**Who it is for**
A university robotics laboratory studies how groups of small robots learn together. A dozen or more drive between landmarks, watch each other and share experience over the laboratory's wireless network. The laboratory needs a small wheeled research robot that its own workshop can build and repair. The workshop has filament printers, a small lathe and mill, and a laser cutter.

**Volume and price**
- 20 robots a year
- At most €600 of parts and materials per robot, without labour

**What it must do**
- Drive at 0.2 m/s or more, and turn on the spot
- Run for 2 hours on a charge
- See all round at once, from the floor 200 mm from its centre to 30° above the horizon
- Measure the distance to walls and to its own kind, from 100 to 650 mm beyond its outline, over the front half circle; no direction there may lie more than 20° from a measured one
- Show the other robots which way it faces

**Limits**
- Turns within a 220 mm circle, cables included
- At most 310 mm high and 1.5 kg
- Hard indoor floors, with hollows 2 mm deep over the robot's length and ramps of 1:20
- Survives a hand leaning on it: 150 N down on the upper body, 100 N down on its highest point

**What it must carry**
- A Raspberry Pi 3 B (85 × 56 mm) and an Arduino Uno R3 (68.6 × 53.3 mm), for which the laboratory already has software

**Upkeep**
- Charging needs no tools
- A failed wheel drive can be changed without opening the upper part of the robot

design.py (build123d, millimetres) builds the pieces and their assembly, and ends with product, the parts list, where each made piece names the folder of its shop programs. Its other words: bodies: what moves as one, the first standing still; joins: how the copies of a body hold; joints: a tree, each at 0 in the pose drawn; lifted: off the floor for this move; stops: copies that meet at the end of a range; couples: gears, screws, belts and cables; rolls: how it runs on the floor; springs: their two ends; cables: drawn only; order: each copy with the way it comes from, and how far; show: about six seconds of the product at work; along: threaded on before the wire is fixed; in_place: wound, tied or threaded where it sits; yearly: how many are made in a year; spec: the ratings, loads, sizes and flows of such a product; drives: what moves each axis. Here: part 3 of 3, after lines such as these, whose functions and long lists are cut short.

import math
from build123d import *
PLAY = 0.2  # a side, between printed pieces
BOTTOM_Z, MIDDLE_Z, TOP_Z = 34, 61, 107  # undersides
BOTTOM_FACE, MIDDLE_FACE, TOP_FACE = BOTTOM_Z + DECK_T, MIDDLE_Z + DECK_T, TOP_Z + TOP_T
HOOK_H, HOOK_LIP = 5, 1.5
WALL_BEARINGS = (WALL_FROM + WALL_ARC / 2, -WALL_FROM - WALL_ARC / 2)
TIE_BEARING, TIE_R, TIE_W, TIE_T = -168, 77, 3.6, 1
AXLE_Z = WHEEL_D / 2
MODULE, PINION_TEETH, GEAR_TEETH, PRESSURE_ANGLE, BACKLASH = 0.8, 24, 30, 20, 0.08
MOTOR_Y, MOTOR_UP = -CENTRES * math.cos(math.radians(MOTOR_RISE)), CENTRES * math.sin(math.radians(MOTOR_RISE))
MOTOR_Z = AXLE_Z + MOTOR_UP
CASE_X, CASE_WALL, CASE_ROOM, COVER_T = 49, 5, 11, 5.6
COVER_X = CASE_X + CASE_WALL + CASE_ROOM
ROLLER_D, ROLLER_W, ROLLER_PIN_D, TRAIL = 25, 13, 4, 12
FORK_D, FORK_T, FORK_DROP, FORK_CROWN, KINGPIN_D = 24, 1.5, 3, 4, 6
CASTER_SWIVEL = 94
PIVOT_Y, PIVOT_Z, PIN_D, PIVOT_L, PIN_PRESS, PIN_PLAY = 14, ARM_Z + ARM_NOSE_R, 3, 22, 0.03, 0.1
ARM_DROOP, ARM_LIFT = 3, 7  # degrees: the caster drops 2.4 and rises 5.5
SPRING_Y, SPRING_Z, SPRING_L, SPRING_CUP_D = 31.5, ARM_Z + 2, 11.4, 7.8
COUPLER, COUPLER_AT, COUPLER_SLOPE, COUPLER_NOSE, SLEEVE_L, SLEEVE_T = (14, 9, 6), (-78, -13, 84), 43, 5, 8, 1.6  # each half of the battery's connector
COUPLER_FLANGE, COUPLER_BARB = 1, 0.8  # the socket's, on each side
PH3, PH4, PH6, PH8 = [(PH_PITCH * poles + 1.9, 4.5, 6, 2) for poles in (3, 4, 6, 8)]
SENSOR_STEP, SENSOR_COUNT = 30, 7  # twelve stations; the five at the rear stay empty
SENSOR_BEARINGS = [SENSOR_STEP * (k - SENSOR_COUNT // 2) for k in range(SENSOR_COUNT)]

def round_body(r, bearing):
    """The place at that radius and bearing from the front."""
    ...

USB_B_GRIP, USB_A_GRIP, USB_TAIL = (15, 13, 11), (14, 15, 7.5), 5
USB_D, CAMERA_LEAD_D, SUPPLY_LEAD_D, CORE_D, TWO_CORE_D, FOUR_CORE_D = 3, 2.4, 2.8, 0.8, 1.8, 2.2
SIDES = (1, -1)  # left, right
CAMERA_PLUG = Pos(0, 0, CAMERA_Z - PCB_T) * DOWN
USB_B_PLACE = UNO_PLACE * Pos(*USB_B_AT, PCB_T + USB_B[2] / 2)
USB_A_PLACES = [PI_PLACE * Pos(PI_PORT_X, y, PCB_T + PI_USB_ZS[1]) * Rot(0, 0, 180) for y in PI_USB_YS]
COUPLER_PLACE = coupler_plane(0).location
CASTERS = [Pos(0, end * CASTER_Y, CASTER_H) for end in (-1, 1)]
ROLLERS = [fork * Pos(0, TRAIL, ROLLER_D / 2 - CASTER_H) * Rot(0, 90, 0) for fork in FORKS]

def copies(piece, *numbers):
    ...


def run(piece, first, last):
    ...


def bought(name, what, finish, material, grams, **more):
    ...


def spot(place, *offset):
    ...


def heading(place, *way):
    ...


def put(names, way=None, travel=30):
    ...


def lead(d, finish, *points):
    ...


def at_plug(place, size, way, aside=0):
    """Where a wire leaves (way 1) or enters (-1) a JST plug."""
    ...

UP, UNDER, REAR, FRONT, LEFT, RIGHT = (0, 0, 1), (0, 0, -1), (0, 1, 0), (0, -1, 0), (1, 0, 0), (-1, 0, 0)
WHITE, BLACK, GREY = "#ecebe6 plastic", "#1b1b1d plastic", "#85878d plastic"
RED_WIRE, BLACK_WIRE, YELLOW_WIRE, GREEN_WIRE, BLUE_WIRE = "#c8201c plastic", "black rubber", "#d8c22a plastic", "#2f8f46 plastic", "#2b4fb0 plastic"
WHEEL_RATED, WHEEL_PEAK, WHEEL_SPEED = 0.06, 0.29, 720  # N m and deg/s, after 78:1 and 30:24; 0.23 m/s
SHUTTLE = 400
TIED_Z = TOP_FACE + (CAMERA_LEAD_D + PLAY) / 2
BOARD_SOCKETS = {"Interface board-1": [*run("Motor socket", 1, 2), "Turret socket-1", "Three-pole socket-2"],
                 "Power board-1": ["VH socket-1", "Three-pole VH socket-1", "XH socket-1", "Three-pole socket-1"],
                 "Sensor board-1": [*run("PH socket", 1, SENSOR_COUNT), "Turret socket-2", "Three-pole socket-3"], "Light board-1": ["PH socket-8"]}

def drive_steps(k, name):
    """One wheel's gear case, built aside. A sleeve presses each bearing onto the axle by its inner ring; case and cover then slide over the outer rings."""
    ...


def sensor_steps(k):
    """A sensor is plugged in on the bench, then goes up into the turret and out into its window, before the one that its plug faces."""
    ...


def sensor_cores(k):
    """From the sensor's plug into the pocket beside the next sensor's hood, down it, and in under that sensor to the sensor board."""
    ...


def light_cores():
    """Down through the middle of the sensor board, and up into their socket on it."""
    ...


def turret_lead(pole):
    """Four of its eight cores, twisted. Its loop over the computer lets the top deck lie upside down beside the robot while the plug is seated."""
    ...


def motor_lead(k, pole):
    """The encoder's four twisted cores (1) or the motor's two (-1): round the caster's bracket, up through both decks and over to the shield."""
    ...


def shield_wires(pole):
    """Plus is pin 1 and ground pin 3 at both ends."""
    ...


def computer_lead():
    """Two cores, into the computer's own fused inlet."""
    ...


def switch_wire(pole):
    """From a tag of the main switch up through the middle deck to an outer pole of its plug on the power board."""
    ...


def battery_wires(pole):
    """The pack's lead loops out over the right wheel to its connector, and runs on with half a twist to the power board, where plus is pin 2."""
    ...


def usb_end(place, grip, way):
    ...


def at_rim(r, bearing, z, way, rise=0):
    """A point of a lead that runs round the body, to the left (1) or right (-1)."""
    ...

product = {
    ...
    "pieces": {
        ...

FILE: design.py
        **bought("Sensor plug", "JST PH plug PHR-3, 2 A", WHITE, "PA6", 0.2),
        **bought("Motor socket", "JST PH socket B6B-PH-K, 2 A", WHITE, "PA6", 0.4), **bought("Motor plug", "JST PH plug PHR-6, 2 A", WHITE, "PA6", 0.4),
        **bought("Turret socket", "JST PH socket B8B-PH-K, 2 A", WHITE, "PA6", 0.5), **bought("Turret plug", "JST PH plug PHR-8, 2 A", WHITE, "PA6", 0.5),
        **bought("Three-pole socket", "JST XH socket B3B-XH-A, 3 A", WHITE, "PA6", 0.4), **bought("Three-pole plug", "JST XH plug XHP-3, 3 A", WHITE, "PA6", 0.4),
        **bought("XH socket", "JST XH socket B2B-XH-A, 3 A", WHITE, "PA6", 0.3), **bought("XH plug", "JST XH plug XHP-2, 3 A", WHITE, "PA6", 0.3),
        **bought("VH socket", "JST VH socket B2P-VH, 10 A", WHITE, "PA6", 0.6), **bought("VH plug", "JST VH plug VHR-2N, 10 A", WHITE, "PA6", 0.8),
        **bought("Three-pole VH socket", "JST VH socket B3P-VH, 10 A", WHITE, "PA6", 0.9), **bought("Three-pole VH plug", "JST VH plug VHR-3N, 10 A", WHITE, "PA6", 1.1),
        **bought("Camera plug", "JST PH plug PHR-4, 2 A", WHITE, "PA6", 0.3),
        **bought("Computer supply plug", "USB micro-B plug, angled, moulded on its lead, 2.5 A", BLACK, "PVC", 2),
        **bought("USB B plug", "USB type B plug, moulded on its lead", BLACK, "PVC", 7), **bought("USB A plug", "USB type A plug, moulded on its lead", BLACK, "PVC", 5),
        **bought("Cable tie", "cable tie 3.6 x 100", BLACK, "PA6", 0.4, flexible=True),
        "Post screw": {"bought": "ISO7380 M4x10", "finish": "stainless steel"}, "Caster screw": {"bought": "ISO7380 M3x12", "finish": "stainless steel"},
        # Set screws and the screws of the drives and the rear caster are bought with a locking patch
        **{name: {"bought": size} for name, size in {
            "Bearing inner ring": "BEARING 684", "Bearing outer ring": "BEARING 684", "Main switch": "SWITCH rocker", "Caster pin": "ISO2338 3x22",
            "Bracket insert": "INSERT M3x4", "Bracket screw": "ISO7045 M3x12", "Post insert": "INSERT M4x6", "Pillar insert": "INSERT M3x6", "Case insert": "INSERT M3x4",
            "Turret insert": "INSERT M3x6", "Camera insert": "INSERT M2x4", "Post washer": "ISO7089 M4", "Mirror screw": "ISO7045 M4x10",
            "Pillar screw": "ISO7045 M3x8", "Turret screw": "ISO7045 M3x10", "Tube screw": "ISO7045 M3x10",
            "Rear caster screw": "ISO7045 M3x6", "Caster insert": "INSERT M3x4", "Long set screw": "ISO4026 M3x8",
            "Motor screw": "ISO7045 M2.5x6", "Camera screw": "ISO7045 M2x20", "Case screw": "ISO7045 M3x12", "Set screw": "ISO4026 M3x4",
            "Caster nut": "ISO10511 M3", "Caster shim": "ISO7089 M3", "Cover screw": "TAPPING 2.9x9.5", "Sensor screw": "TAPPING 2.9x22",
            "Controller screw": "TAPPING 2.9x8", "Board screw": "TAPPING 2.2x6.5", "Box screw": "ISO7045 M2.5x20", "Box insert": "INSERT M2.5x4"}.items()},
    },
    "bodies": {
        "frame": ["Bottom deck-1"],
        **{f"{name} wheel": [f"{piece}-{n}" for piece in ("Axle", "Wheel gear", "Wheel hub", "Tyre")] + copies("Long set screw", n, n + 2) + copies("Bearing inner ring", 2 * n - 1, 2 * n)
           for n, name in ((1, "left"), (2, "right"))},
        **{f"{name} motor": [f"{piece}-{n}" for piece in ("Gearmotor shaft", "Pinion", "Set screw")] for n, name in ((1, "left"), (2, "right"))},
        **{f"{name} {part}": [f"Caster {part}-{n}"] for n, name in ((1, "front"), (2, "rear")) for part in ("fork", "roller")},
        "rear arm": ["Caster arm-1", "Caster plate-2", *run("Caster insert", 1, 4), *run("Rear caster screw", 1, 4)],
    },

    "joins": [
        # The knurled inserts are melted into their holes
        *[[c, "Bottom deck-1", "press"] for c in run("Post insert", 1, 4) + run("Case insert", 1, 4) + run("Bracket insert", 1, 2)],
        *[[c, "Caster arm-1", "press"] for c in run("Caster insert", 1, 4)],
        *[[f"Pillar insert-{n}", host, "press"] for n, host in enumerate(["Front pillar-1", *2 * copies("Rear pillar", 1, 2)], 1)],
        *[[c, "Turret-1", "press"] for c in run("Turret insert", 1, 4)],
        *[[c, "Camera box-1", "press"] for c in run("Camera insert", 1, 4) + run("Box insert", 1, 2)],
        *[[f"Bearing inner ring-{n}", f"Axle-{(n + 1) // 2}", "press"] for n in range(1, 5)],
        *[[f"Tyre-{n}", f"Wheel hub-{n}", "glue"] for n in (1, 2)], ["Caster pin-1", "Caster bracket-1", "press"],
        ["Deck mask-1", "Top deck-1", "glue"], ["Battery pad-1", "Battery-1", "glue"], ["Cable tie-1", "Top deck-1", "tie"],
        ["Main switch-1", "Bottom deck-1", "snap"], ["Battery socket-1", "Middle deck-1", "snap"],
        # Plugs and headers are held by their sprung contacts, the JST and battery plugs by a catch too
        ["Battery plug-1", "Battery socket-1", "press"],
        *[[c, host, how] for c in ("Six-pin header-1", "Eight-pin header-1", "Eight-pin header-2", "Ten-pin header-1")
          for host, how in (("Interface board-1", "solder"), ("Microcontroller board-1", "press"))],
        *[[c, board, "solder"] for board, group in BOARD_SOCKETS.items() for c in group],
        *[[c.replace("socket", "plug"), c, "press"] for group in BOARD_SOCKETS.values() for c in group if not c.startswith("Motor")],
        *[[f"Motor plug-{n}", host, "press"] for n, host in enumerate(run("Gearmotor", 1, 2) + run("Motor socket", 1, 2), 1)],
        *[[f"Sensor plug-{n}", f"Range sensor-{n}", "press"] for n in range(1, SENSOR_COUNT + 1)],
        ["Camera plug-1", "Camera-1", "press"], ["USB B plug-1", "USB socket-1", "press"],
        *[[c, "Computer-1", "press"] for c in ("USB A plug-1", "USB A plug-2", "Computer supply plug-1")],
    ],
    "joints": [
        *[{"name": f"{name} {part}", "type": "hinge", "on": "frame", "moves": f"{name} {part}", "at": [side * x, y, z], "axis": list(LEFT)}
          for side, name in zip(SIDES, ("left", "right")) for part, x, y, z in (("wheel", COVER_X, 0, AXLE_Z), ("motor", CASE_X, MOTOR_Y, MOTOR_Z))],
        # The rear caster drops below the tyres only in a hollow, or when the robot is picked up.
        {"name": "rear arm", "type": "hinge", "on": "frame", "moves": "rear arm", "at": [0, PIVOT_Y, PIVOT_Z], "axis": list(LEFT), "range": [-ARM_DROOP, ARM_LIFT], "lifted": True},
        *[{"name": f"{name} swivel", "type": "hinge", "on": on, "moves": f"{name} fork", "at": spot(place, 0, 0, -FORK_DROP), "axis": list(UP)}
          for name, on, place in zip(("front", "rear"), ("frame", "rear arm"), CASTERS)],
        *[{"name": f"{name} roller", "type": "hinge", "on": f"{name} fork", "moves": f"{name} roller", "at": spot(place, 0, 0, 0), "axis": heading(place, 0, 0, 1)}
          for name, place in zip(("front", "rear"), ROLLERS)],
    ],
    "stops": [{"joint": "rear arm", "at": -ARM_DROOP, "between": ["Caster arm-1", "Caster bracket-1"]},
              *[{"joint": "rear arm", "at": ARM_LIFT, "between": [c, "Bottom deck-1"]} for c in ("Caster arm-1", *run("Rear caster screw", 3, 4))]],
    "springs": [{"copy": "Caster spring-1", "from": ["frame", [0, SPRING_Y, SPRING_Z + SPRING_L]], "to": ["rear arm", [0, SPRING_Y, SPRING_Z]]}],
    "couples": [{"follows": f"{name} motor", "drive": f"{name} wheel", "ratio": -GEAR_TEETH / PINION_TEETH, "between": [f"Pinion-{n}", f"Wheel gear-{n}"]}
                for n, name in ((1, "left"), (2, "right"))],
    "drives": [{"joint": f"{name} wheel", "by": [f"Gearmotor-{n}", f"Gearmotor shaft-{n}"], "rated": WHEEL_RATED, "peak": WHEEL_PEAK, "speed": WHEEL_SPEED, "brake": False}
               for n, name in ((1, "left"), (2, "right"))],
    "rolls": {"along": list(FRONT), "wheels": [["left wheel", "Tyre-1"], ["right wheel", "Tyre-2"], ["front roller", "Caster roller-1"], ["rear roller", "Caster roller-2"]]},
    # Supply rails
    #   7.4 V  battery with its own protection, 6.8 to 8.4 V in use, 1.4 A running and 4 A at most: connector, 5 A fuse, main switch.
    #          The switch stops everything. The pack is unplugged at the rim and charged through its own plug by an 8.4 V lithium charger.
    #          The battery's VH plug has two poles, plus on pin 2; the switch's has three, wired on 1 and 3. On the other's socket neither closes a circuit.
    #   7.4 V  behind a 3 A fuse, by a three-pole plug to the interface board: the TB6612 bridge, 2 x 1.2 A stalled, and the turret's converter.
    #          The Uno reads this rail, sets the PWM so that the motors see 6 V at most, and stops the robot at 6.8 V.
    #   5 V    3 A converter on the power board, 1 A running, held down to 6.2 V: by the only two-pole XH plug to the computer's micro-USB inlet;
    #          camera and Uno by USB from the computer.
    #   5 V    converter on the interface board, 0.45 A running, held down to 6 V: sensors, lights, encoders and the bridge's logic.
    #   3.3 V  regulator on the sensor board, for the MCP3208's reference alone.
    # Loads and inputs
    #   left and right motor     bridge channels A and B, each through a 0.5 A self-resetting fuse; no brake but the bridge's short.
    #                            The bridge's standby pin is pulled low until the Uno raises it.
    #   left and right encoder   the Uno's D2, D4 and D3, A4, in the motors' six-core leads. The Uno holds each wheel's speed, ramps it at 0.7 m/s2,
    #                            and cuts a motor that has stood for 0.5 s.
    #   seven range sensors      MCP3208 channels 0 to 6 on the sensor board, three wires each, with 22 uF at each socket; SPI by the turret's lead
    #   green and blue lights    two MOSFETs on the interface board, by the turret's lead and three wires from the sensor board
    #   camera                   the computer's USB (5 V 120 mA)
    "cables": [
        *battery_wires(1), *battery_wires(-1), switch_wire(1), switch_wire(-1), shield_wires(1), shield_wires(-1), computer_lead(),
        *[motor_lead(k, pole) for k in (0, 1) for pole in (1, -1)], turret_lead(1), turret_lead(-1),
        *[core for k in range(SENSOR_COUNT) for core in sensor_cores(k)],
        *light_cores(),
        # The Uno's USB lead passes behind the front pillar and loops round the left side.
        lead(USB_D, BLACK_WIRE, usb_end(USB_B_PLACE, USB_B_GRIP, 1), ((-31.5, -82.5, 74), (1, 0, 0.1)), ((-19.5, -71.5, 80), (0.4, 0.8, 0.45)), ((0, -59, 90), LEFT),
             ((40, -73, 89), (1, -0.2, 0)), at_rim(98, 50, 88, 1), ((68, -15, 92), (-0.3, 1, 0)), ((60, 45, 92), (-0.1, 1, 0)), ((46, 78, 86), RIGHT),
             usb_end(USB_A_PLACES[0], USB_A_GRIP, -1)),
        # The camera's lead loops out at the right rear, and its spare length is tied to the rim.
        lead(CAMERA_LEAD_D, BLACK_WIRE, at_plug(CAMERA_PLUG, PH4, 1), ((0, 0, 128), UNDER), ((-6, 8, 110), (-0.2, 0.5, -1)), ((-13, 26, 99), (-0.5, 1, 0)), ((-38, 55, 96), (-1, 0.3, -0.6)),
             ((-67, 55, 70), (-1, 0.2, -0.2)), ((-78, 57, 80), UP), ((-64, 60, 99), (1, 0.4, 0.4)), at_rim(93, -148, TOP_Z - 2, -1, 0.7),
             at_rim(91.5, -158, TOP_FACE, -1, 0.3), at_rim(88.3, TIE_BEARING + 2, TIED_Z, -1), at_rim(88.3, TIE_BEARING - 7, TIED_Z, -1), ((11, 96, 103), UNDER), usb_end(USB_A_PLACES[1], USB_A_GRIP, -1)),
    ],
    # Service: a drive or the rear caster comes off by two screws from below; the top deck with the turret by two from above, once the rim's
    # tie is cut; all above the battery by the four post screws. A sensor comes out after the sensor board and the sensors to its rear.
    # The camera's lead is threaded up through the mast and plugged in before the camera is seated.
    # To focus, the tube with its mirror is slipped on without screws, and lifted to turn the lens.
    "order": [
        *drive_steps(0, "left"), *drive_steps(1, "right"),
        {"group": "front pillar", "steps": [put("Front pillar-1"), put("Pillar insert-1", UNDER, 20)]},
        *[{"group": f"rear pillar {n}", "steps": [put(f"Rear pillar-{n}"), put(f"Pillar insert-{n + 1}", UNDER, 20), put(f"Pillar insert-{n + 3}", UP, 10)]} for n in (1, 2)],
        {"group": "middle deck", "steps": [
            put("Middle deck-1"), put("@front pillar", UP, 15),
            *[put(f"@rear pillar {n}", (*round_body(1, b), 0), 20) for n, b in enumerate(WALL_BEARINGS, 1)],
            put(run("Pillar screw", 1, 3), UNDER, 20),
            {"put": ["Battery socket-1"], "path": [heading(COUPLER_PLACE, COUPLER_FLANGE - COUPLER[0] - PLAY, 0, 0), [-20, 0, 0]]}]},
        {"group": "interface board", "steps": [
            put("Interface board-1"), put(["Six-pin header-1", "Eight-pin header-1", "Eight-pin header-2", "Ten-pin header-1"], UNDER, 10),
            put(BOARD_SOCKETS["Interface board-1"], UP, 10)]},
        *[{"group": f"{name} board", "steps": [put(f"{name.title()} board-1"), put(BOARD_SOCKETS[f"{name.title()} board-1"], way, 10)]}
          for name, way in (("power", UP), ("sensor", UNDER), ("light", UNDER))],
        {"group": "camera", "steps": [put("Camera-1"), put("Camera plug-1", UNDER, 10), put("Lens ring-1", UP, 15)]},
        {"group": "camera box", "steps": [put("Camera box-1"), put(run("Camera insert", 1, 4), UP, 10), put(run("Box insert", 1, 2), UNDER, 10)]},
        {"group": "turret", "steps": [
            put("Turret-1"), put(run("Turret insert", 1, 4), UNDER, 10),
            put("@light board", UP, 15), put("Light collar-1", UP, 15), put("@camera box", UP, 10), put(run("Box screw", 1, 2), UNDER, 75),
            put("PH plug-8", UNDER, 55), put("@camera", UP, 15), put("Camera collar-1", UP, 20), put(run("Camera screw", 1, 4), UP, 30),
            *[step for k in sorted(range(SENSOR_COUNT), key=lambda k: abs(SENSOR_BEARINGS[k])) for step in sensor_steps(k)],
            put("@sensor board", UNDER, 30), put(run("Board screw", 9, 12), UNDER, 35),
            put([*run("PH plug", 1, SENSOR_COUNT), "Three-pole plug-3", "Turret plug-2"], UNDER, 25)]},
        {"group": "top deck", "steps": [put("Top deck-1"), put("@turret", UP, 15), put(run("Turret screw", 1, 4), UNDER, 15),
                                        {"put": ["Deck mask-1"], "path": [[0, 0, 1], [0, -90, 0]]}]},
        {"group": "mirror", "steps": [put("Lid-1"), put("Mirror-1", UNDER, 10), put("Mirror screw-1", UP, 20)]},
        {"group": "rear caster", "steps": [
            put("Caster arm-1"), put(run("Caster insert", 1, 4), UP, 10),
            put([f"Caster {part}-2" for part in ("plate", "fork", "roller")], UP, 35), put(run("Rear caster screw", 1, 4), UP, 10),
            put("Caster bracket-1", UNDER, 15), put("Caster pin-1", LEFT, 25), put("Caster spring-1", UP, 10)]},
        put("Bottom deck-1"), put(run("Post insert", 1, 4), UP, 10), put(run("Case insert", 1, 4) + run("Bracket insert", 1, 2), UNDER, 10),
        put("@left drive", UNDER, 15), put("@right drive", UNDER, 15), put(run("Case screw", 1, 4), UNDER, 35),
        put(run("Caster screw", 1, 4), UP, 35), put(run("Caster shim", 1, 4), UNDER, 10),
        put([f"Caster {part}-1" for part in ("plate", "fork", "roller")], UNDER, 15), put(run("Caster nut", 1, 4), UNDER, 35),
        put("@rear caster", UNDER, 15), put(run("Bracket screw", 1, 2), UNDER, 35), put("Main switch-1", REAR, 25),
        put("Battery-1", UP, 30), put("Battery pad-1", UP, 10), put("@middle deck", UP, 20),
        *[put(f"Post {part}-{n}", UP, 60) for n in range(1, 5) for part in ("washer", "screw")],
        {"put": ["Computer-1"], "path": [[0, 0, 5], [-10, -5, 0], [0, 0, 50]]},
        put(["Microcontroller board-1", "USB socket-1"], UP, 55), put(run("Controller screw", 1, 3), UP, 55),
        put("@power board", UP, 55), put(run("Board screw", 1, 8), UP, 55), put("@interface board", UP, 45),
        put([*run("Motor plug", 3, 4), *run("Three-pole plug", 1, 2), "VH plug-1", "Three-pole VH plug-1", "XH plug-1"], UP, 45),
        put("Computer supply plug-1", LEFT, 30), put("USB B plug-1", FRONT, 35), put("USB A plug-1", REAR, 45), put("Turret plug-1", UP, 45),
        {"put": ["@top deck"], "path": [[0, HOOK_LIP, 0], [0, 0, 30]]}, put(run("Pillar screw", 4, 5), UP, 15),
        put("USB A plug-2", REAR, 45), {"put": ["Cable tie-1"], "in_place": "tied"},
        put("Tube-1", UP, 20), put("@mirror", UP, 35), put(copies("Tube screw", 1, 3), LEFT, 10), put(copies("Tube screw", 2, 4), RIGHT, 10),
        {"put": ["Battery plug-1"], "path": [heading(COUPLER_PLACE, -COUPLER_NOSE - 0.5, 0, 0), [-20, 0, 0]]},
    ],
    "show": [
        {"light": True, "seconds": 0.5},
        {"move": {"roll": 2 * TRAIL, "front swivel": -CASTER_SWIVEL}, "seconds": 0.6},
        {"move": {"roll": SHUTTLE}, "seconds": 2},
        {"move": {"roll": SHUTTLE - 3 * TRAIL, "front swivel": 180 - CASTER_SWIVEL, "rear swivel": 180}, "seconds": 0.8},
        {"move": {"roll": 0}, "seconds": 2},
    ],
    "spec": {"size": [184, 180, 275], "grams": 1200, "volts": 7.4, "watts": 10, "run_hours": 2,
             "loads": [{"on": "Turret-1", "newtons": 150, "way": list(UNDER)}, {"on": "Lid-1", "newtons": 100, "way": list(UNDER)},  # a hand leans on it
                       {"on": "Main switch-1", "newtons": 50, "way": list(FRONT)},
                       *[{"joint": f"{name} wheel", "newton_metres": WHEEL_PEAK} for name in ("left", "right")]]},
}
